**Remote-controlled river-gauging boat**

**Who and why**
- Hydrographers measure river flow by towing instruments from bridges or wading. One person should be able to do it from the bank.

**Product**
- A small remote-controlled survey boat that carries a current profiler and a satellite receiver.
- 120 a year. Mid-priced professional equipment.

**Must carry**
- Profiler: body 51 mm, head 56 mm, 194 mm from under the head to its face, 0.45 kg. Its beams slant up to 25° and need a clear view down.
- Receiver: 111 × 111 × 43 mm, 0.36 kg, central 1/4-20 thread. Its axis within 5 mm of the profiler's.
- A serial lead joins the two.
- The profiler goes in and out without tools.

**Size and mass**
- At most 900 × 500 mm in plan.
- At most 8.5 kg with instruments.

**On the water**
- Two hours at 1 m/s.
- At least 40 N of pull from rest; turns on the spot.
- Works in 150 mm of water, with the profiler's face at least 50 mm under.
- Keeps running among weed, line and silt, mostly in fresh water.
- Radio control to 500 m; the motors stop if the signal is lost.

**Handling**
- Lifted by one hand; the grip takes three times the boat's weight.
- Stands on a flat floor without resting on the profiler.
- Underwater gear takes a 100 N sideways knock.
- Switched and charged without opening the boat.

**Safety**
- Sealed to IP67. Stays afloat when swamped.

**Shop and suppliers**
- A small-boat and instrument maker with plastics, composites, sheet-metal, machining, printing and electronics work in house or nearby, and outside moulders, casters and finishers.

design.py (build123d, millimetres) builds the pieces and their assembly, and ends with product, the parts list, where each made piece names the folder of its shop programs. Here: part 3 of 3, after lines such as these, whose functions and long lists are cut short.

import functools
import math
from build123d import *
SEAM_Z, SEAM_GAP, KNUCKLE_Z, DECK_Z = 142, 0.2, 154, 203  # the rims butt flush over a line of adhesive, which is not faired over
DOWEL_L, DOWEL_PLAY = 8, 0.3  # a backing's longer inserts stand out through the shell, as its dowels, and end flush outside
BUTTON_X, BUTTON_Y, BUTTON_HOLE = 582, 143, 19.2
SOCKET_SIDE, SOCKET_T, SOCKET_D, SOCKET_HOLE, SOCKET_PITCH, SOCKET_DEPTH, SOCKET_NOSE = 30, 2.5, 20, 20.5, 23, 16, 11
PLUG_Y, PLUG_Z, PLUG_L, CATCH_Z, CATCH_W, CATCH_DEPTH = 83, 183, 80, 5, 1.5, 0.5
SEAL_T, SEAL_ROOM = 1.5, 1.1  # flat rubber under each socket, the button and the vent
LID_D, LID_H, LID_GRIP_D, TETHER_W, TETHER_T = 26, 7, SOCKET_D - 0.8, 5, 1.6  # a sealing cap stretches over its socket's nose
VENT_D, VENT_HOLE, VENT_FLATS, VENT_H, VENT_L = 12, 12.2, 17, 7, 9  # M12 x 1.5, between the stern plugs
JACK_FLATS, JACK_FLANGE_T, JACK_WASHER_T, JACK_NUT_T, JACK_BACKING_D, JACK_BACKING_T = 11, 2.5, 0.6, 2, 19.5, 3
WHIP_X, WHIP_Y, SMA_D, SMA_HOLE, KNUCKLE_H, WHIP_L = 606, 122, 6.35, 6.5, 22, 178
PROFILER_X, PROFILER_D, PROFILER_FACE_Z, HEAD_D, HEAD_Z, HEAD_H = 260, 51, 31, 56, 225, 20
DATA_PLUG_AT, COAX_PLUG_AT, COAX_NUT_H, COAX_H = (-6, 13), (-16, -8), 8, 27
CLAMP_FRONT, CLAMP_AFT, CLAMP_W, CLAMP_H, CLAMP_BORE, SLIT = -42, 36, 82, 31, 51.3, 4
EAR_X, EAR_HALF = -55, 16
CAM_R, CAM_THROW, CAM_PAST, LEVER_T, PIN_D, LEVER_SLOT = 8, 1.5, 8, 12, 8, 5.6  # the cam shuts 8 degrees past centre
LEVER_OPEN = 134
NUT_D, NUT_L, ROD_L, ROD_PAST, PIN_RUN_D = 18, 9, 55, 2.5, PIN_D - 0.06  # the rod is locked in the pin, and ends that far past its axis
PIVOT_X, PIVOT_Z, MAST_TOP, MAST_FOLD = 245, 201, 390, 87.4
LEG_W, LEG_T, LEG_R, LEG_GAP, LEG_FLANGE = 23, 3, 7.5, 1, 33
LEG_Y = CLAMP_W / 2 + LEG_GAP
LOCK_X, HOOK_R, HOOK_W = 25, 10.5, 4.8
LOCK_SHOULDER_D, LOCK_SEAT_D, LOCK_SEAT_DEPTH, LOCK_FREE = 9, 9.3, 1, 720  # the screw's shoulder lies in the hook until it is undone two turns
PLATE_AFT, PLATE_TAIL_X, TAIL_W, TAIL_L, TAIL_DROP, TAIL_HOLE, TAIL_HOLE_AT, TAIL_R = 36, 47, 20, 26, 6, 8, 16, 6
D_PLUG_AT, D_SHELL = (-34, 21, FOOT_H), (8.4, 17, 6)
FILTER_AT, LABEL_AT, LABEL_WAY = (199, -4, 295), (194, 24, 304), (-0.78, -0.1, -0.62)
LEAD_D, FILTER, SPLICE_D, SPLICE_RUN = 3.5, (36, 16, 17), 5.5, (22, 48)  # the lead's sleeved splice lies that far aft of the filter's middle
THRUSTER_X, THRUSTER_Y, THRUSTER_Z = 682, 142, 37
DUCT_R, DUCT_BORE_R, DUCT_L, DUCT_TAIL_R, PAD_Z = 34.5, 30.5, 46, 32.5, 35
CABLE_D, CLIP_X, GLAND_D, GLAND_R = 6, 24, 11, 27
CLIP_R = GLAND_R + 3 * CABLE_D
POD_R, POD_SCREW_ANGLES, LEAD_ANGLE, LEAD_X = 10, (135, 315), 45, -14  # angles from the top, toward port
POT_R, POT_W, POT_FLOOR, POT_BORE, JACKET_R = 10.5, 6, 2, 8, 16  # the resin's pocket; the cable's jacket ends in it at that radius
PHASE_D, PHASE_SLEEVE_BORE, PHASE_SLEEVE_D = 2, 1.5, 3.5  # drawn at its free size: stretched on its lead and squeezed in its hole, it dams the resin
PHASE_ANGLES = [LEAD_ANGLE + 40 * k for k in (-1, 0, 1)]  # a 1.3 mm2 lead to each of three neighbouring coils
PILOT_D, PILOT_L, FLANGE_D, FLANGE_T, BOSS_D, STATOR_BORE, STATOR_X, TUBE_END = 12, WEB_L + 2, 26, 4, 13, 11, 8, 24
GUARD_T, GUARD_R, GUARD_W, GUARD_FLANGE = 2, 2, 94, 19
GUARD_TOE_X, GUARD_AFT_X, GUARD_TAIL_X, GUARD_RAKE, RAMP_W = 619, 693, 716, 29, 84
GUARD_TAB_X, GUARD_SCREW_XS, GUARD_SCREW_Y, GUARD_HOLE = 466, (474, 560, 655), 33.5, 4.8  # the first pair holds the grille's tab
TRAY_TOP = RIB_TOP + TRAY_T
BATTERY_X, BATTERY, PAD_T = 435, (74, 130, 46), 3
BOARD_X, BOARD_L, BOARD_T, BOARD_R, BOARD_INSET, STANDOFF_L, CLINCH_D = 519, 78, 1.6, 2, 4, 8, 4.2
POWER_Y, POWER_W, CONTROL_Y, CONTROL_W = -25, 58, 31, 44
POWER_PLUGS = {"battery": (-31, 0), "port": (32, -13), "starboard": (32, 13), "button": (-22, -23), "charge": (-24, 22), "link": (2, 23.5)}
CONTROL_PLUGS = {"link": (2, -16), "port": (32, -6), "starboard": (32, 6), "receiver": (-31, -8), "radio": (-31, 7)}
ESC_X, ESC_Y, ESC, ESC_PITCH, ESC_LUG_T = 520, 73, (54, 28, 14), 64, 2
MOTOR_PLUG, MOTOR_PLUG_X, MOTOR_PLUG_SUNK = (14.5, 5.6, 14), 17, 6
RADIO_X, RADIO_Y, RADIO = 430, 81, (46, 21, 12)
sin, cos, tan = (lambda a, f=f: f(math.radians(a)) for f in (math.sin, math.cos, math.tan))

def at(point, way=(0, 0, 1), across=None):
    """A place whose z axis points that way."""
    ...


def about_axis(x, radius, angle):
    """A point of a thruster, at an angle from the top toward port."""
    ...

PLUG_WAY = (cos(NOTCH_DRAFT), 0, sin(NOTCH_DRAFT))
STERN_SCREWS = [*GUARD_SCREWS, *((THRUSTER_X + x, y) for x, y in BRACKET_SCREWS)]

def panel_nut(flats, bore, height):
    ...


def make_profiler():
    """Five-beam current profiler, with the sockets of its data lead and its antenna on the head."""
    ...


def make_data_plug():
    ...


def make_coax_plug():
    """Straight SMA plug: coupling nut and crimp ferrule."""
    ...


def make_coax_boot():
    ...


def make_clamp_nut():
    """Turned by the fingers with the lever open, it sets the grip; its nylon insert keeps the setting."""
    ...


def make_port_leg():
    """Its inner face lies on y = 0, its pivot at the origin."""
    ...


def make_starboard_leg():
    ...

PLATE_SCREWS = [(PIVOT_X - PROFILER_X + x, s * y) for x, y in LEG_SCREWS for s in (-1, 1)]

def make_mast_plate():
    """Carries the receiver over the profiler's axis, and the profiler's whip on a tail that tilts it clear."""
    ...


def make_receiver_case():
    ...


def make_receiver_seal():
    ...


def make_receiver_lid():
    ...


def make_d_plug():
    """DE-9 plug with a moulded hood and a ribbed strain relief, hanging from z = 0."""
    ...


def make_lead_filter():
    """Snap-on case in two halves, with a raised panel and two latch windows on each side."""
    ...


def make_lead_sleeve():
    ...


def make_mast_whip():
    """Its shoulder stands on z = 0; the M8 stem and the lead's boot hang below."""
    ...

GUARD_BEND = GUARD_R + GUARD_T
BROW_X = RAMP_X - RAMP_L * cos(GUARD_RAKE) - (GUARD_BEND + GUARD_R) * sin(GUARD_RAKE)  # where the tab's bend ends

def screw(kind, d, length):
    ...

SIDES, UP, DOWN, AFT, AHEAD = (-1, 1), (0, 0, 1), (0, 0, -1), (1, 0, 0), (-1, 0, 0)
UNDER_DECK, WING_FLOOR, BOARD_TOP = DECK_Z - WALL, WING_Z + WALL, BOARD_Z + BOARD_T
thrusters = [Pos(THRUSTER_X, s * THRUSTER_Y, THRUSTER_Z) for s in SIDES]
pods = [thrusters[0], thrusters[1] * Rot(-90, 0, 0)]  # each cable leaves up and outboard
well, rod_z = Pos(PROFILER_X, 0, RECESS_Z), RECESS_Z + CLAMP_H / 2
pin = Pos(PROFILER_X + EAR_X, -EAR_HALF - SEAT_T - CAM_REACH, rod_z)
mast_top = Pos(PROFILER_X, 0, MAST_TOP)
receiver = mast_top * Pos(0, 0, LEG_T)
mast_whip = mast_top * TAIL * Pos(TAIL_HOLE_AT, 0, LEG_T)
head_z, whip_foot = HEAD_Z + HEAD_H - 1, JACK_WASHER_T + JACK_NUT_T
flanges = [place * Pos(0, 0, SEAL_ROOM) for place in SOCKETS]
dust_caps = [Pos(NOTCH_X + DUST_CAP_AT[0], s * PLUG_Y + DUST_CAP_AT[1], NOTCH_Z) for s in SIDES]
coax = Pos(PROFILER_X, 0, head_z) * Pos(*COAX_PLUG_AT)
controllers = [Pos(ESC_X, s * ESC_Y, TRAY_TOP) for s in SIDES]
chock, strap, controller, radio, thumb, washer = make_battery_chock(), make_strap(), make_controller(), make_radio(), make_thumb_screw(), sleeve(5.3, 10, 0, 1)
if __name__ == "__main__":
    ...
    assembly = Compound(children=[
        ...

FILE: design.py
        at((PROFILER_X + EAR_X, EAR_HALF, rod_z), (0, 1, 0), AFT) * make_clamp_nut(),  # Clamp nut-1
        Pos(PROFILER_X, 0, 0) * make_profiler(),  # Profiler-1
        Pos(PROFILER_X, 0, head_z + 1) * Pos(*DATA_PLUG_AT) * make_data_plug(),  # Data plug-1
        coax * make_coax_plug(),  # Coax plug-1
        coax * make_coax_boot(),  # Coax boot-1
        Pos(PIVOT_X, -LEG_Y, PIVOT_Z) * make_port_leg(),  # Port leg-1
        Pos(PIVOT_X, LEG_Y, PIVOT_Z) * make_starboard_leg(),  # Starboard leg-1
        *[at((PIVOT_X, s * CLAMP_W / 2, PIVOT_Z), (0, s, 0)) * washer for s in SIDES],  # Friction washer
        *[at((PIVOT_X, s * (LEG_Y + LEG_T), PIVOT_Z), (0, s, 0)) * washer for s in SIDES],  # Pivot washer
        *[at((PIVOT_X, s * (LEG_Y + LEG_T + 1), PIVOT_Z), (0, s, 0)) * screw("ISO7380", 5, 12) for s in SIDES],  # Pivot screw
        *[at((PIVOT_X + LOCK_X, s * (LEG_Y + LEG_T - LOCK_SEAT_DEPTH), PIVOT_Z), (0, s, 0)) * thumb for s in SIDES],  # Lock screw
        mast_top * make_mast_plate(),  # Mast plate-1
        *[receiver * Pos(x, y) * screw("ISO10642", 3, 6) for x, y in PLATE_SCREWS],  # Plate screw
        receiver * make_receiver_case(),  # Receiver case-1
        receiver * make_receiver_seal(),  # Receiver seal-1
        receiver * make_receiver_lid(),  # Receiver lid-1
        mast_top * Rot(180, 0, 0) * screw("ISO4762", SMA_D, 9.5),  # Receiver screw-1
        receiver * Pos(D_PLUG_AT) * make_d_plug(),  # Serial plug-1
        mast_whip * make_mast_whip(),  # Mast whip-1
        mast_whip * Pos(0, 0, -LEG_T - 3) * panel_nut(11, TAIL_HOLE, 3),  # Mast whip nut-1
        Pos(FILTER_AT) * make_lead_filter(),  # Lead filter-1
        at(LABEL_AT, LABEL_WAY) * make_lead_sleeve(),  # Lead sleeve-1
    ])

    def made(folder, material, finish, *threads):
        return {"folder": folder, "material": material, "finish": finish, **({"threads": list(threads)} if threads else {})}

    def bought(name, material, finish, grams, *threads):
        return {"bought": name, "material": material, "finish": finish, "grams": grams, **({"threads": list(threads)} if threads else {})}

    def stainless(name):
        return {"bought": name, "material": "stainless steel 316", "finish": "stainless steel"}

    def thread(male, d, pitch, start, end):
        return {"male": male, "d": d, "pitch": pitch, "from": list(start), "to": list(end)}

    def on_z(male, d, pitch, z0, z1, x=0, y=0):
        return thread(male, d, pitch, (x, y, z0), (x, y, z1))

    def copies(name, count, unit=0):
        """The copies of a piece that belong to one of several like units."""
        return [f"{name}-{unit * count + k + 1}" for k in range(count)]

    def put(names, way=None, travel=30):
        names = [names] if isinstance(names, str) else names
        return {"put": names, **({"from": list(way), "travel": travel} if way else {})}

    def aside(name, steps, way, travel):
        """A group that is built on the bench, and then fitted."""
        return [{"group": name, "steps": steps}, put("@" + name, way, travel)]

    def cable(d, finish, *stops, body="hull"):
        return {"d": d, "finish": finish, "through": [[s[2] if len(s) > 2 else body, list(s[0]), list(s[1])] for s in stops]}

    def arch(d, finish, start, end, rise):
        """A lead that rises from one terminal and drops on another."""
        a, b = Vector(start), Vector(end)
        span = Vector(b.X - a.X, b.Y - a.Y, 0)
        r, top = min(span.length / 2, rise), max(a.Z, b.Z) + rise
        lift = lambda p, z: (p.X, p.Y, z)
        crown = [(lift(a + span.normalized() * r, top), span), (lift(b - span.normalized() * r, top), span)][:1 + (span.length > 2 * r + 1)]
        upright_ends = [[(lift(p, top - r), way)] * (top - r > p.Z + 1) for p, way in ((a, UP), (b, DOWN))]
        return cable(d, finish, (a, UP), *upright_ends[0], *crown, *upright_ends[1], (b, DOWN))

    def point(place, *local):
        return (place * Pos(*local)).position

    power = {name: (BOARD_X + x, POWER_Y + y, BOARD_TOP) for name, (x, y) in POWER_PLUGS.items()}
    control = {name: (BOARD_X + x, CONTROL_Y + y, BOARD_TOP) for name, (x, y) in CONTROL_PLUGS.items()}
    esc_top, radio_top, pack_aft, pack_lead_z = TRAY_TOP + ESC[2], TRAY_TOP + RADIO[2], BATTERY_X + BATTERY[0] / 2, TRAY_TOP + BATTERY[2] - 10
    HANDS = ("port", "starboard")

    def side_cables(k):
        s, hand = SIDES[k], HANDS[k]
        out, pod = Vector(0, s * sin(LEAD_ANGLE), cos(LEAD_ANGLE)), lambda x, r, a=LEAD_ANGLE: point(pods[k], *about_axis(x, r, a))
        fork = pod(LEAD_X, JACKET_R)  # the jacket ends in the resin, and its three cores run on
        return [
            *(arch(3, colour, Vector(power[hand]) + (0, pole * s * 2.5, 0), (ESC_X + pole * 2.5, s * ESC_Y, esc_top), 24) for colour, pole in (("red rubber", -1), ("black rubber", 1))),
            arch(2, "white plastic", control[hand], (ESC_X - 14, s * ESC_Y, esc_top), 36),
            cable(CABLE_D, "black rubber", (point(controllers[k], MOTOR_PLUG_X, 0, ESC[2] - MOTOR_PLUG_SUNK + MOTOR_PLUG[2]), UP), (point(flanges[k], 0, 0, -SOCKET_DEPTH), PLUG_WAY)),
            cable(CABLE_D, "black rubber", (point(flanges[k], 0, 0, PLUG_L), PLUG_WAY), ((750, s * 103, 163), (0.5, s * 0.45, -0.75)), ((752, s * 150, 98), (-0.3, s * 0.45, -0.85)),
                  (pod(DUCT_L - 14, CLIP_R), AHEAD), (pod(LEAD_X + CLIP_R - GLAND_R, CLIP_R), AHEAD), (pod(LEAD_X, GLAND_R), -out), (fork, -out)),
            *(cable(PHASE_D, "black rubber", (fork, -out), *((pod(x, POD_R, a), AFT) for x in (LEAD_X + run, STATOR_X - 3))) for a, run in zip(PHASE_ANGLES, (12, 6, 12))),
            cable(2, "black rubber", (point(flanges[k], -SOCKET_SIDE / 2, -6, SOCKET_T / 2), (0.3, -1, -0.3)), (point(dust_caps[k], -LID_D / 2, 0, LID_H / 2), (1, 0.3, 0))),
            arch(2, "grey plastic", (RADIO_X + RADIO[0] / 2 - 6, s * RADIO_Y, radio_top - 1), control[("receiver", "radio")[k]], 46),
            cable(2.5, "black plastic", ((RADIO_X - 16, s * RADIO_Y, radio_top), UP), ((RADIO_X + 24, s * 88, 165), AFT), ((552, s * 88, 165), AFT),
                  ((590, s * 112, 160), (0.8, s * 0.6, 0)), ((WHIP_X, s * WHIP_Y, 180), UP), ((WHIP_X, s * WHIP_Y, UNDER_DECK - 10), UP)),
        ]

    def thruster_steps(k):
        one = lambda name: f"{name}-{k + 1}"
        propeller = f"{HANDS[k].title()} propeller-1"
        radial = lambda name: [put(f"{name}-{4 * k + n + 1}", about_axis(0, 1, 90 * n), 12) for n in range(4)]
        return aside(f"{HANDS[k]} thruster", [
            put(one("Bearing tube")), put(one("Stator"), AFT),
            *(put([f"Bearing outer ring-{2 * k + n}", f"Bearing inner ring-{2 * k + n}"], way, 10) for n, way in ((1, AHEAD), (2, AFT))),
            *aside(f"{HANDS[k]} base", [put(one("Motor base")), *radial("Arm insert")], AHEAD, 45), put(copies("Phase sleeve", 3, k), AHEAD, 30),
            put(one("Cable sleeve"), (0, SIDES[k] * sin(LEAD_ANGLE), cos(LEAD_ANGLE)), 10), {"put": [one("Potting")], "in_place": "poured"},
            *aside(f"{HANDS[k]} rotor", [put(one("Rotor cap")), put(one("Shaft"), AFT, 65), put(one("Magnet ring"), AHEAD, 65)], AFT, 65),
            put(one("Shaft collar"), AHEAD, 12), put(one("Set screw"), UP, 6), put(one("Nose cone"), AHEAD), put(copies("Nose screw", 2, k), AHEAD, 50),
            put(propeller, AFT, 40), put(one("Flush screen"), AFT, 10), put(copies("Propeller screw", 2, k), AFT, 12),
            *aside(f"{HANDS[k]} duct", [put(one("Duct")), put(copies("Duct insert", 4, k), UP, 8)], AFT, 45), *radial("Arm screw"),
            put(one("Thruster bracket"), UP, 10), put(copies("Pad screw", 4, k), UP, 10)], DOWN, 60)

    def with_inserts(plate, inserts, inserts_from, way, travel):
        return aside(plate.lower(), [put(plate), put(inserts, inserts_from, 10)], way, travel)

    def socket_steps(k):
        way = Vector((PLUG_WAY, PLUG_WAY, UP)[k])
        plate, fitting = f"Socket backing-{k + 1}", ("Socket-1", "Socket-2", "Charging socket-1")[k]
        return [{"group": plate.lower(), "steps": [put(plate), put(copies("Socket insert", 4, k), way, 10)]}, {"put": ["@" + plate.lower()], "path": [list(way * -5), [0, 0, -70]]},
                put(f"Socket seal-{k + 1}", way, 80), put(fitting, way, 80), put(copies("Socket screw", 4, k), way, 80)]

    SHELL, BLACK, NYLON, ALLOY = "#f76a05 plastic", "black plastic", "PA12", "aluminium 5052-H32"
    TEMPERED, POWDERED = "aluminium 6061-T6", "#1d1c1e paint"
    MOTOR = "flooded brushless outrunner motor set 2214, coated stator and magnet ring, 500 KV, 24 V 290 W"
    RECEIVER = "GNSS receiver 111 x 111 x 43 with its own cell, RS-232"
    WHIP, PLUG = "swivel whip antenna 210 mm, SMA", "sealed cable plug 20 mm, 3 poles, 20 A, IP68, with latch"
    BEARING = "flanged ball bearing SF684-2RS, 4 x 9 x 4, 440C stainless rings hardened to 58 HRC and ground, ceramic balls, waterproof grease"
    RACE, COAX = "hardened stainless steel 440C", "straight SMA plug with boot"
    rotors = {f"{hand} rotor": [f"{hand.title()} propeller-1", *(f"{n}-{k + 1}" for n in ("Magnet ring", "Rotor cap", "Shaft", "Shaft collar", "Set screw", "Flush screen")),
                                *copies("Propeller screw", 2, k), *copies("Bearing inner ring", 2, k)]
              for k, hand in enumerate(HANDS)}
    seated = {"Rib": ("Rib insert", 2, 2), "Thruster backing": ("Stern insert", 2, len(STERN_SCREWS)), "Hatch ring": ("Hatch insert", 1, 8), "Handle backing": ("Handle insert", 2, 4),
              "Clamp backing": ("Clamp insert", 1, 3), "Socket backing": ("Socket insert", 3, 4), "Duct": ("Duct insert", 2, 4), "Motor base": ("Arm insert", 2, 4)}
    pressed = [*([n, f"{plate}-{k + 1}"] for plate, (name, units, count) in seated.items() for k in range(units) for n in copies(name, count, k)),
               *([n, "Clamp-1"] for n in copies("Pivot insert", 2) + copies("Lock insert", 2)), *([n, "Tray-1"] for n in copies("Standoff", 8) + copies("Clinch nut", 4)),
               *zip(copies("Shaft", 2), copies("Rotor cap", 2)), *([n, f"Bearing tube-{k + 1}"] for k in range(2) for n in copies("Phase sleeve", 3, k)),
               *zip(copies("Cable sleeve", 2), copies("Motor base", 2)), ["Serial plug-1", "Receiver case-1"],
               *zip(copies("Motor plug", 2), copies("Motor controller", 2)), ["Port cap-1", "Charging socket-1"]]
    glued = [*([n, "Hull-1"] for n in ["Deck-1", "Seam adhesive-1", "Well tube-1", "Well collar-1", "Keelson-1", "Fender-1", *copies("Rib", 2), *copies("Thruster backing", 2)]),
             *([n, "Deck-1"] for n in ["Seam adhesive-1", "Well tube-1", "Hatch ring-1", "Clamp backing-1", "End float-1", "Gasket-1", "Fender-1",
                                       *copies("Handle backing", 2), *copies("Socket backing", 3), *copies("Jack backing", 2)]),
             *zip(("End float-2", "End float-3", *copies("Side float", 2)), 2 * copies("Thruster backing", 2)),
             ["Well tube-1", "Well collar-1"], ["Well tube-1", "Clamp backing-1"], *([n, "Tray-1"] for n in ("Control receiver-1", "Data radio-1", "Battery pad-1", *copies("Battery chock", 2))),
             *zip(copies("Stator", 2), copies("Bearing tube", 2)), *zip(copies("Magnet ring", 2), copies("Rotor cap", 2)), *zip(copies("Potting", 2), copies("Motor base", 2)),
             ["Sheer frame-1", "Seam adhesive-1"], ["Butt strap-1", "Sheer frame-1"], ["Clamp rod-1", "Barrel pin-1"]]
    data_plug_top = (PROFILER_X + DATA_PLUG_AT[0], DATA_PLUG_AT[1], head_z + 37)
    splice_ends = [Vector(FILTER_AT) + (x, 0, 0) for x in SPLICE_RUN]
    sleeve_ends = [Vector(LABEL_AT) + Vector(LABEL_WAY).normalized() * (s * 12) for s in SIDES]

    product = {
        "name": "W70 hydrographic survey boat",
        "yearly": 120,
        "pieces": {
            "Hull": made("hull", "ASA", SHELL), "Deck": made("deck", "ASA", SHELL),
            "Sheer frame": made("sheer_frame", "ASA", SHELL), "Butt strap": made("butt_strap", "ASA", SHELL),
            "Keelson": made("keelson", "ABS", "white plastic"), "Rib": made("rib", "ABS", "white plastic"),
            "Well tube": made("well_tube", "ABS", "grey plastic"), "Well collar": made("well_collar", "ABS", "white plastic"),
            "Thruster backing": made("thruster_backing", "ABS", "white plastic"), "Handle backing": made("handle_backing", "ABS", "white plastic"),
            "Clamp backing": made("clamp_backing", "ABS", "white plastic"), "Hatch ring": made("hatch_ring", "ABS", "white plastic"),
            "Side float": made("side_float", "foam", "light grey foam"), "End float": made("end_float", "foam", "light grey foam"),
            "Hatch": made("hatch", "acetal (POM)", BLACK), "Gasket": made("gasket", "foam", "black rubber"),
            "Socket backing": made("socket_backing", "ABS", "white plastic"), "Jack backing": made("jack_backing", "ABS", "white plastic"),
            "Tray": made("tray", ALLOY, "aluminium"), "Battery pad": made("battery_pad", "foam", "black rubber"),
            "Battery chock": made("battery_chock", "ABS", "white plastic"),
            "Power board": made("power_board", "FR4", "green"), "Control board": made("control_board", "FR4", "green"),
            "Duct": made("duct", NYLON, "#33363b plastic"), "Motor base": made("motor_base", NYLON, BLACK), "Nose cone": made("nose_cone", NYLON, BLACK),
            "Port propeller": made("port_propeller", NYLON, BLACK), "Starboard propeller": made("starboard_propeller", NYLON, BLACK),
            "Bearing tube": made("bearing_tube", "stainless steel 316", "stainless steel"), "Rotor cap": made("rotor_cap", "stainless steel 316", "stainless steel"),
            "Shaft": made("shaft", "stainless steel 316", "stainless steel"), "Shaft collar": made("shaft_collar", "stainless steel 316", "stainless steel"),
            "Flush screen": made("flush_screen", "stainless steel 316", "stainless steel"),
            "Thruster bracket": made("bracket", ALLOY, POWDERED), "Guard": made("guard", ALLOY, "#2b2c2e paint"),
            "Clamp": made("clamp", NYLON, "white plastic"), "Cam lever": made("cam_lever", TEMPERED, POWDERED),
            "Barrel pin": made("barrel_pin", "stainless steel 316", "stainless steel", thread(False, 5, 0.8, (0, -PIN_D / 2, 0), (0, PIN_D / 2, 0))),
            "Cam seat": made("cam_seat", "acetal (POM)", BLACK),
            "Port leg": made("port_leg", TEMPERED, POWDERED), "Starboard leg": made("starboard_leg", TEMPERED, POWDERED),
            "Mast plate": made("mast_plate", TEMPERED, POWDERED),
            "Stator": bought(MOTOR, "laminated silicon steel and copper", "copper", 32), "Magnet ring": bought(MOTOR, "steel ring with neodymium magnets", "nickel", 26),
            "Bearing outer ring": bought(BEARING, RACE, "stainless steel", 0.8), "Bearing inner ring": bought(BEARING, RACE, "stainless steel", 0.3),
            "Phase sleeve": bought("silicone sleeving 1.5 x 3.5, cut to 6", "silicone", "black rubber", 0.1),
            "Cable sleeve": bought("silicone sleeving 5.5 x 8.5, cut to 3", "silicone", "black rubber", 0.1),
            "Potting": bought("two-part polyurethane potting resin", "resin", BLACK, 3),
            "Seam adhesive": bought("two-part methacrylate adhesive resin, non-sag, with 1 mm spacer beads", "resin", "#e6dfc8 plastic", 55),
            "Fender": bought("D fender profile 35 x 18, cut to 630", "rubber EPDM", "black rubber", 215),
            "Handle": bought("kayak carry handle, rubber grip on 23 mm webbing", "TPE", "black rubber", 55),
            "Handle cap": bought("end cap for a kayak carry handle", "PA6", BLACK, 3),
            "Power button": bought("panel push button 19 mm, latching, flush, 5 A", "stainless steel 304", "stainless steel", 25, on_z(True, 19, 1, 0, -16)),
            "Button nut": bought("panel nut M19 x 1", "brass", "nickel", 4, on_z(False, 19, 1, 0, 3)),
            "Socket": bought("sealed flange socket 20 mm, 3 poles, 20 A, IP68", "zinc", "chrome", 28),
            "Charging socket": bought("sealed flange socket 20 mm, 2 poles, 10 A, IP68, with two keyways", "zinc", "chrome", 28),
            "Vent": bought("screw-in membrane vent M12 x 1.5, IP68, 4 l/min at 7 kPa", "PA6", BLACK, 3, on_z(True, VENT_D, 1.5, 0, -VENT_L)),
            "Vent nut": bought("lock nut M12 x 1.5", "PA6", BLACK, 1, on_z(False, VENT_D, 1.5, 0, 4)),
            "Vent seal": bought("flat sealing washer 12 x 17 x 1.5", "rubber EPDM", "black rubber", 0.2),
            "Socket seal": bought("flange gasket 30 x 30 x 1.5 for a 20 mm socket", "rubber EPDM", "black rubber", 1),
            "Button seal": bought("flat sealing washer 19 x 22 x 1.5", "rubber EPDM", "black rubber", 0.2),
            "Motor plug": bought("cable plug MR30, 3 poles, 15 A", "PA6", "yellow plastic", 2),
            "Plug": bought(PLUG, "PA6", BLACK, 36), "Plug latch": bought(PLUG, "zinc", "chrome", 6),
            "Port cap": bought("sealing cap for a 20 mm socket, with tether", "TPE", "black rubber", 3),
            "Dust cap": bought("sealing cap for a 20 mm socket, on a cord", "TPE", "black rubber", 3),
            "Antenna jack": bought("sealed SMA bulkhead jack with an O-ring groove", "brass", "gold", 5, on_z(True, SMA_D, 0.706, 0, 11)),
            "Jack nut": bought("SMA nut 1/4-36", "brass", "blackened steel", 0.5, on_z(False, SMA_D, 0.706, 0, JACK_NUT_T)),
            "Jack seal": {"bought": "ORING 7x1", "material": "rubber EPDM"}, "Jack washer": bought("washer 6.5 x 11 x 0.6", "brass", "nickel", 0.3),
            "Whip base": bought(WHIP, "TPU", BLACK, 5, on_z(False, SMA_D, 0.706, 0, 7)), "Whip": bought(WHIP, "TPU", BLACK, 16),
            "Battery": bought("lithium-ion battery pack 6S2P 21700, 21.6 V 9 Ah 194 Wh, 30 A, with protection board and thermistor", "lithium-ion cells", "blue plastic", 900),
            "Battery strap": bought("hook-and-loop strap 20 x 300", "fabric", "black fabric", 6),
            "Motor controller": bought("potted reversing brushless motor controller ESC, 26 V 20 A, sensorless, current limit set to 12 A", "aluminium", "#b02020 paint", 42),
            "Control receiver": bought("radio control receiver 2.4 GHz, SBUS, 5 V 0.3 W", "ABS", BLACK, 14),
            "Data radio": bought("data radio 900 MHz, UART, 5 V 1 W", "ABS", "grey plastic", 18),
            "Profiler": bought("five-beam acoustic Doppler current profiler 3 MHz with its own cell", "acetal (POM)", BLACK, 450,
                               on_z(True, 12, 1, head_z + 1, head_z + 6, *DATA_PLUG_AT), on_z(True, SMA_D, 0.706, head_z, head_z + 3, *COAX_PLUG_AT)),
            "Data plug": bought("sealed cable plug M12, 8 poles", "TPU", BLACK, 12, on_z(False, 12, 1, 0, 5)),
            "Coax plug": bought(COAX, "brass", "nickel", 4, on_z(False, SMA_D, 0.706, 0, 3)), "Coax boot": bought(COAX, "PVC", BLACK, 0.4),
            "Receiver case": bought(RECEIVER, "PC", "#596069 plastic", 290, on_z(False, SMA_D, 1.27, 0, 9)),
            "Receiver seal": bought(RECEIVER, "TPE", "#f07818 plastic", 15), "Receiver lid": bought(RECEIVER, "PC", "white plastic", 55),
            "Receiver screw": bought("socket cap screw 1/4-20 x 3/8", "stainless steel 316", "stainless steel", 5, on_z(True, SMA_D, 1.27, 0, -9.5)),
            "Serial plug": bought("moulded DE-9 plug", "PVC", BLACK, 20),
            "Lead filter": bought("moulded ferrite filter on the serial lead", "PVC", BLACK, 18), "Lead sleeve": bought("marker sleeve on the serial lead", "PVC", "white plastic", 0.5),
            "Mast whip": bought("stick antenna 2.4 GHz, M8 stem, with lead", "TPU", BLACK, 18, on_z(True, TAIL_HOLE, 0.75, 0, -15)),
            "Mast whip nut": bought("panel nut M8 x 0.75", "brass", "blackened steel", 1.2, on_z(False, TAIL_HOLE, 0.75, 0, 3)),
            "Lock screw": bought("knurled thumb screw M4 x 10, head 13 x 7", "stainless steel 316", "stainless steel", 7, on_z(True, 4, 0.7, 0, -10)),
            **{name: {"bought": f"INSERT M4x{DOWEL_L}"} for name in ("Stern insert", "Hatch insert", "Handle insert", "Clamp insert")},
            "Rib insert": {"bought": "INSERT M4x6"}, "Lock insert": {"bought": "INSERT M4x6"}, "Socket insert": {"bought": f"INSERT M3x{DOWEL_L}"},
            "Duct insert": {"bought": "INSERT M3x4"}, "Arm insert": {"bought": "INSERT M3x4"}, "Pivot insert": {"bought": "INSERT M5x8"},
            "Standoff": {"bought": "STANDOFF M3x8"}, "Clinch nut": {"bought": "CLINCH M3"},
            "Clamp nut": bought("knurled quick-release adjusting nut M5, 18 x 9, with nylon insert", "aluminium", "black paint", 5, on_z(False, 5, 0.8, 0, NUT_L)),
            "Friction washer": {"bought": "NYLON M5"}, "Pivot washer": stainless("ISO7089 M5"), "Clamp rod": stainless(f"ROD M5x{ROD_L}"),
            # the screws of thrusters, guards and mast carry a nylon locking patch, which their standard names leave out
            "Hatch screw": stainless("ISO7045 M4x16"), "Handle screw": stainless("ISO7045 M4x12"), "Socket screw": stainless("ISO7045 M3x12"),
            "Tray screw": stainless("ISO7380 M4x8"), "Board screw": stainless("ISO7045 M3x6"), "Controller screw": stainless("ISO7380 M3x6"),
            "Arm screw": stainless("ISO10642 M3x8"), "Nose screw": stainless("ISO4762 M3x35"), "Set screw": stainless("ISO4026 M3x3"),
            "Propeller screw": stainless("ISO7380 M3x8"), "Pad screw": stainless("ISO10642 M3x6"), "Bracket screw": stainless("ISO7380 M4x12"),
            "Guard screw": stainless("ISO7380 M4x10"), "Clamp screw": stainless("ISO4762 M4x30"), "Pivot screw": stainless("ISO7380 M5x12"),
            "Plate screw": stainless("ISO10642 M3x6"),
        },
        "bodies": {
            "hull": ["Hull-1"], **rotors,
            "mast": ["Port leg-1", "Starboard leg-1", "Mast plate-1", *copies("Plate screw", 4), "Receiver case-1", "Receiver seal-1", "Receiver lid-1",
                     "Receiver screw-1", "Serial plug-1", "Mast whip-1", "Mast whip nut-1"],
            "profiler": ["Profiler-1", "Data plug-1", "Coax plug-1", "Coax boot-1"], "lever": ["Cam lever-1"],
            "port lock": ["Lock screw-1"], "starboard lock": ["Lock screw-2"],
        },
        # "glue" on the clamp's rod is high-strength thread locker; under the two radios it is foam tape that peels off; "tie" is a hook-and-loop strap through the tray's slots
        "joins": [*([*pair, "press"] for pair in pressed), *([*pair, "glue"] for pair in glued), *([n, "Battery-1", "tie"] for n in copies("Battery strap", 2)),
                  *([f"Plug-{k}", f"Socket-{k}", "snap"] for k in (1, 2))],
        "joints": [
            *({"name": f"{hand} propeller", "type": "hinge", "on": "hull", "moves": f"{hand} rotor", "at": point(place, TUBE_END, 0, 0), "axis": AFT} for hand, place in zip(HANDS, thrusters)),
            *({"name": f"{hand} lock", "type": "screw", "on": "hull", "moves": f"{hand} lock", "at": [PIVOT_X + LOCK_X, s * LEG_Y, PIVOT_Z], "axis": [0, s, 0], "pitch": 0.7,
               "range": [0, 4200], "comes_out": True} for hand, s in zip(HANDS, SIDES)),
            {"name": "mast fold", "type": "hinge", "on": "hull", "moves": "mast", "at": [PIVOT_X, 0, PIVOT_Z], "axis": [0, -1, 0], "range": [0, MAST_FOLD],
             "after": {"port lock": LOCK_FREE, "starboard lock": LOCK_FREE}, "holds_by": ["Port leg-1", "Lock screw-1"]},
            {"name": "cam lever", "type": "hinge", "on": "hull", "moves": "lever", "at": pin.position, "axis": UP, "range": [0, LEVER_OPEN], "holds_by": ["Cam lever-1", "Cam seat-1"]},
            # with its leads unplugged and the mast leant forward, the profiler lifts right out
            {"name": "profiler slide", "type": "slide", "on": "hull", "moves": "profiler", "at": [PROFILER_X, 0, rod_z], "axis": UP, "range": [0, HEAD_Z - PROFILER_FACE_Z + 5],
             "comes_out": True, "after": {"cam lever": LEVER_OPEN, "port lock": LOCK_FREE, "starboard lock": LOCK_FREE, "mast fold": 45}, "holds_by": ["Clamp-1", "Profiler-1"]},
        ],
        "stops": [{"joint": "mast fold", "at": 0, "between": ["Port leg-1", "Lock screw-1"]}, {"joint": "mast fold", "at": MAST_FOLD, "between": ["Receiver case-1", "Deck-1"]},
                  {"joint": "cam lever", "at": 0, "between": ["Cam lever-1", "Clamp-1"]}, {"joint": "cam lever", "at": LEVER_OPEN, "between": ["Cam lever-1", "Clamp rod-1"]},
                  {"joint": "profiler slide", "at": 0, "between": ["Profiler-1", "Clamp-1"]}],
        # 500 rpm a volt at 21.6 V; 0.019 N m an ampere gives 0.15 N m at 8 A and 0.23 at 12 A
        # Held still, a propeller gives about 25 N at 6400 rpm for 0.15 N m, with the friction of hub and air gap; the control board caps the throttle there
        # For ten seconds it allows the controllers' 12 A: 38 N at nearly 8000 rpm, where the tips' suction peak (0.25) is still under their cavitation number (0.32)
        "drives": [{"joint": f"{hand} propeller", "by": [f"Stator-{k + 1}", f"Magnet ring-{k + 1}"], "rated": 0.15, "peak": 0.23, "speed": 8000 * 6} for k, hand in enumerate(HANDS)],
        "tools": [{"on": "Clamp-1", "at": [PROFILER_X, 0, rod_z], "payload_kg": 0.8}],
        "balances": True,  # it floats; ashore it settles on its guards and the forefoot of its keel
        # Rails:
        #   21.6 V, 30 A: battery -> XT60 -> power board (30 A fuse, main switch, shunt) -> a 15 A fuse and an XT30 for each motor controller, limited to 12 A
        #   5 V, 1 A: converter on the power board -> link lead -> control board -> control receiver and data radio
        #   3.3 V, 20 mA: regulator on the control board -> its processor, whose levels so match those of both radios
        #   25.2 V, 2 A: two-pole charging socket -> power board (3 A fuse, and a diode that leaves the socket dead) -> battery
        # Each motor: its controller -> MR30 plug, 3 x 1.3 mm2 lead -> stern socket, plug, 3 x 1.3 mm2 cable over the transom -> stator; no encoder or brake
        # Each controller: pulse lead from the control board, which stops both motors when the receiver falls silent
        # Power button: its lead pulls the main switch's gate, so releasing it cuts both drives
        # Receiver and data radio: a coaxial lead each to a stern whip
        # Profiler and satellite receiver: their own cells; a serial lead joins them, and a coaxial lead runs to the mast whip
        "cables": [
            *side_cables(0), *side_cables(1),
            *(cable(4, colour, ((pack_aft, POWER_Y + y, pack_lead_z), AFT), ((power["battery"][0], POWER_Y + y, pack_lead_z - 16), DOWN), (Vector(power["battery"]) + (0, y, 0), DOWN))
              for colour, y in (("red rubber", 3.6), ("black rubber", -3.6))),
            arch(2.5, "grey plastic", power["link"], control["link"], 18),
            cable(3, "black plastic", ((BUTTON_X, -BUTTON_Y, DECK_Z + SEAL_ROOM - 37), DOWN), ((574, -120, 144), (-0.5, 0.85, 0)), ((515, -62, 150), (-0.8, 0.6, 0)),
                  (Vector(power["button"]) + (0, 0, 24), DOWN), (power["button"], DOWN)),
            cable(4, "black rubber", (point(flanges[2], 0, 0, -SOCKET_DEPTH), DOWN), ((574, 115, 154), (-0.45, -0.9, 0)), ((515, 22, 156), (-0.6, -0.8, 0)),
                  (Vector(power["charge"]) + (0, 0, 24), DOWN), (power["charge"], DOWN)),
            cable(LEAD_D, "black rubber", (point(receiver * Pos(D_PLUG_AT), 0, 0, -52), DOWN, "mast"), (sleeve_ends[0], LABEL_WAY), (sleeve_ends[1], LABEL_WAY),
                  ((168, 9, 290), (0, -1, 0.15)), (Vector(FILTER_AT) - (FILTER[0] / 2, 0, 0), AFT), (splice_ends[1], AFT),
                  ((274, -8, 316), UP), ((265, 3, 330), (-1, 1, 0)), ((*data_plug_top[:2], 314), DOWN), (data_plug_top, DOWN, "profiler")),
            cable(SPLICE_D, "black rubber", *((end, AFT) for end in splice_ends)),
            cable(2.8, "black rubber", (point(mast_whip, 0, 0, -55), (-sin(TAIL_DROP), 0, -cos(TAIL_DROP)), "mast"), ((313, 6, 280), (-0.15, 0.15, -1)), ((287, 20, 251), (-1, 0.35, 0)),
                  ((236, 33, 266), (-1, 0, 0.55)), ((204, 34, 318), UP), ((243, 30, 360), (1, -0.3, 0)), ((283, 0, 335), (0.6, -0.45, -0.8)), ((301, -11, 274), DOWN),
                  ((281, -12, 250), AHEAD), ((265, -12, 268), UP), ((264, -11, 280), UP), ((254, -9.5, 290), AHEAD), (point(coax, 0, 0, COAX_H + 9), DOWN), (point(coax, 0, 0, COAX_H), DOWN, "profiler")),
        ],
        "order": [
            put("Hull-1"),
            put("Well tube-1", UP, 120), put("Well collar-1", UP, 160),
            *with_inserts("Rib-1", copies("Rib insert", 2), UP, UP, 120), put("Keelson-1", UP, 120), *with_inserts("Rib-2", copies("Rib insert", 2, 1), UP, UP, 120),
            *(step for k in range(2) for step in with_inserts(f"Thruster backing-{k + 1}", copies("Stern insert", len(STERN_SCREWS), k), DOWN, UP, 80)),
            put([*copies("Side float", 2), "End float-2", "End float-3"], UP, 80),
            # the adhesive is gunned on as a paste in two goes, one for the frame and one for the deck
            {"put": ["Seam adhesive-1"], "in_place": "poured"}, put("Sheer frame-1", UP, 60), put("Butt strap-1", AHEAD, 10),
            *aside("deck", [
                put("Deck-1"), *with_inserts("Hatch ring-1", copies("Hatch insert", 8), UP, DOWN, 70),
                *(step for k in range(2) for step in with_inserts(f"Handle backing-{k + 1}", copies("Handle insert", 4, k), UP, DOWN, 70)),
                *with_inserts("Clamp backing-1", copies("Clamp insert", 3), UP, DOWN, 60), put("End float-1", DOWN, 60),
                *(step for k in range(3) for step in socket_steps(k)),
                put("Button seal-1", UP), put("Power button-1", UP, 50), put("Button nut-1", DOWN, 60),
                put("Vent seal-1", PLUG_WAY, 80), put("Vent-1", PLUG_WAY, 80), {"put": ["Vent nut-1"], "path": [list(Vector(PLUG_WAY) * -8), [0, 0, -70]]},
                *(step for k in (1, 2) for step in aside(f"jack {k}", [put(f"Antenna jack-{k}"), put(f"Jack seal-{k}", UP, 15)], DOWN, 80)),
                put(copies("Jack backing", 2), DOWN, 70), put(copies("Jack washer", 2), UP, 20), put(copies("Jack nut", 2), UP, 20)], UP, 70),
            put("Fender-1", AHEAD, 260), put(copies("Handle", 2), UP), put(copies("Handle cap", 4), UP), put(copies("Handle screw", 8), UP),
            *aside("tray", [
                put("Tray-1"), put(copies("Standoff", 8), DOWN, 12), put(copies("Clinch nut", 4), DOWN, 10), put(["Power board-1", "Control board-1"], UP), put(copies("Board screw", 8), UP),
                put(copies("Motor controller", 2), UP), put(copies("Controller screw", 4), UP), put(["Control receiver-1", "Data radio-1"], UP), put(["Battery pad-1", *copies("Battery chock", 2)], UP),
                put("Battery-1", UP), {"put": copies("Battery strap", 2), "in_place": "threaded"}], UP, 140),
            put(copies("Tray screw", 4), UP, 140), put(copies("Motor plug", 2), UP, 120),
            *thruster_steps(0), *thruster_steps(1), put(copies("Bracket screw", 8), DOWN, 90), put(copies("Guard", 2), AHEAD, 10),
            *(put(copies("Guard screw", 2, k), DOWN, 80 if x < BROW_X else 15) for k, x in enumerate(2 * GUARD_SCREW_XS)),
            put(copies("Dust cap", 2), UP, 45), *(put([f"Plug-{k}", f"Plug latch-{k}"], PLUG_WAY, 80) for k in (1, 2)), put("Port cap-1", UP),
            put("Gasket-1", UP), put("Hatch-1", UP), put(copies("Hatch screw", 8), UP),
            *aside("clamp", [
                put("Clamp-1"), *(put([f"Pivot insert-{k + 1}", f"Lock insert-{k + 1}"], (0, s, 0), 12) for k, s in enumerate(SIDES)),
                *aside("lever", [put("Cam lever-1"), put("Barrel pin-1", UP, 15), put("Clamp rod-1", (0, 1, 0), 20), put("Cam seat-1", (0, 1, 0), 55)], (0, -1, 0), 70),
                put("Clamp nut-1", (0, 1, 0))], UP, 40),
            put(copies("Clamp screw", 3), UP, 45), put("Profiler-1", UP, 200), put("Data plug-1", UP, 15), put(["Coax plug-1", "Coax boot-1"], UP, 15),
            *aside("mast", [
                put("Mast plate-1"), put(["Port leg-1", "Starboard leg-1"], DOWN, 10), put(copies("Plate screw", 4), UP, 10),
                put(["Receiver case-1", "Receiver seal-1", "Receiver lid-1"], UP), put("Receiver screw-1", DOWN, 15), put("Serial plug-1", DOWN, 15),
                put("Mast whip-1", (sin(TAIL_DROP), 0, cos(TAIL_DROP)), 70), put("Mast whip nut-1", (-sin(TAIL_DROP), 0, -cos(TAIL_DROP)), 60)], UP, 100),
            put(copies("Friction washer", 2), AHEAD, 40),
            *(put(name, (0, s, 0), 15) for k, s in enumerate(SIDES) for name in (f"Pivot washer-{k + 1}", f"Pivot screw-{k + 1}", f"Lock screw-{k + 1}")),
            *(put([f"Whip base-{k}", f"Whip-{k}"], UP) for k in (1, 2)),
            put(["Lead filter-1", "Lead sleeve-1"], AHEAD, 40),
        ],
        "show": [
            {"move": {"port lock": LOCK_FREE, "starboard lock": LOCK_FREE}, "seconds": 0.4},
            {"move": {"mast fold": 60}, "seconds": 0.7},
            {"move": {"mast fold": 0}, "seconds": 0.7},
            {"move": {"port lock": 0, "starboard lock": 0, "cam lever": LEVER_OPEN}, "seconds": 0.4},
            {"move": {"profiler slide": 60}, "seconds": 0.5},
            {"move": {"profiler slide": 0}, "seconds": 0.5},
            {"move": {"cam lever": 0}, "seconds": 0.3},
            {"move": {"port propeller": -1440, "starboard propeller": 1440}, "seconds": 2, "steady": True},
            {"move": {"port propeller": -720, "starboard propeller": 2160}, "seconds": 1, "steady": True},
        ],
        "spec": {"grams": 6400, "volts": 21.6, "ip": 67, "mates": [["Receiver case-1", "1/4-20"]],
                 "loads": [{"on": "Handle-1", "newtons": 215, "way": [0, 0, 1]}, *({"on": f"Duct-{k}", "newtons": 39, "way": [-1, 0, 0]} for k in (1, 2)),
                           {"on": "Guard-1", "newtons": 100, "way": [0, 1, 0], "at": [(GUARD_TOE_X + GUARD_AFT_X) / 2, -THRUSTER_Y - GUARD_W / 2, GUARD_BEND]}]},
    }
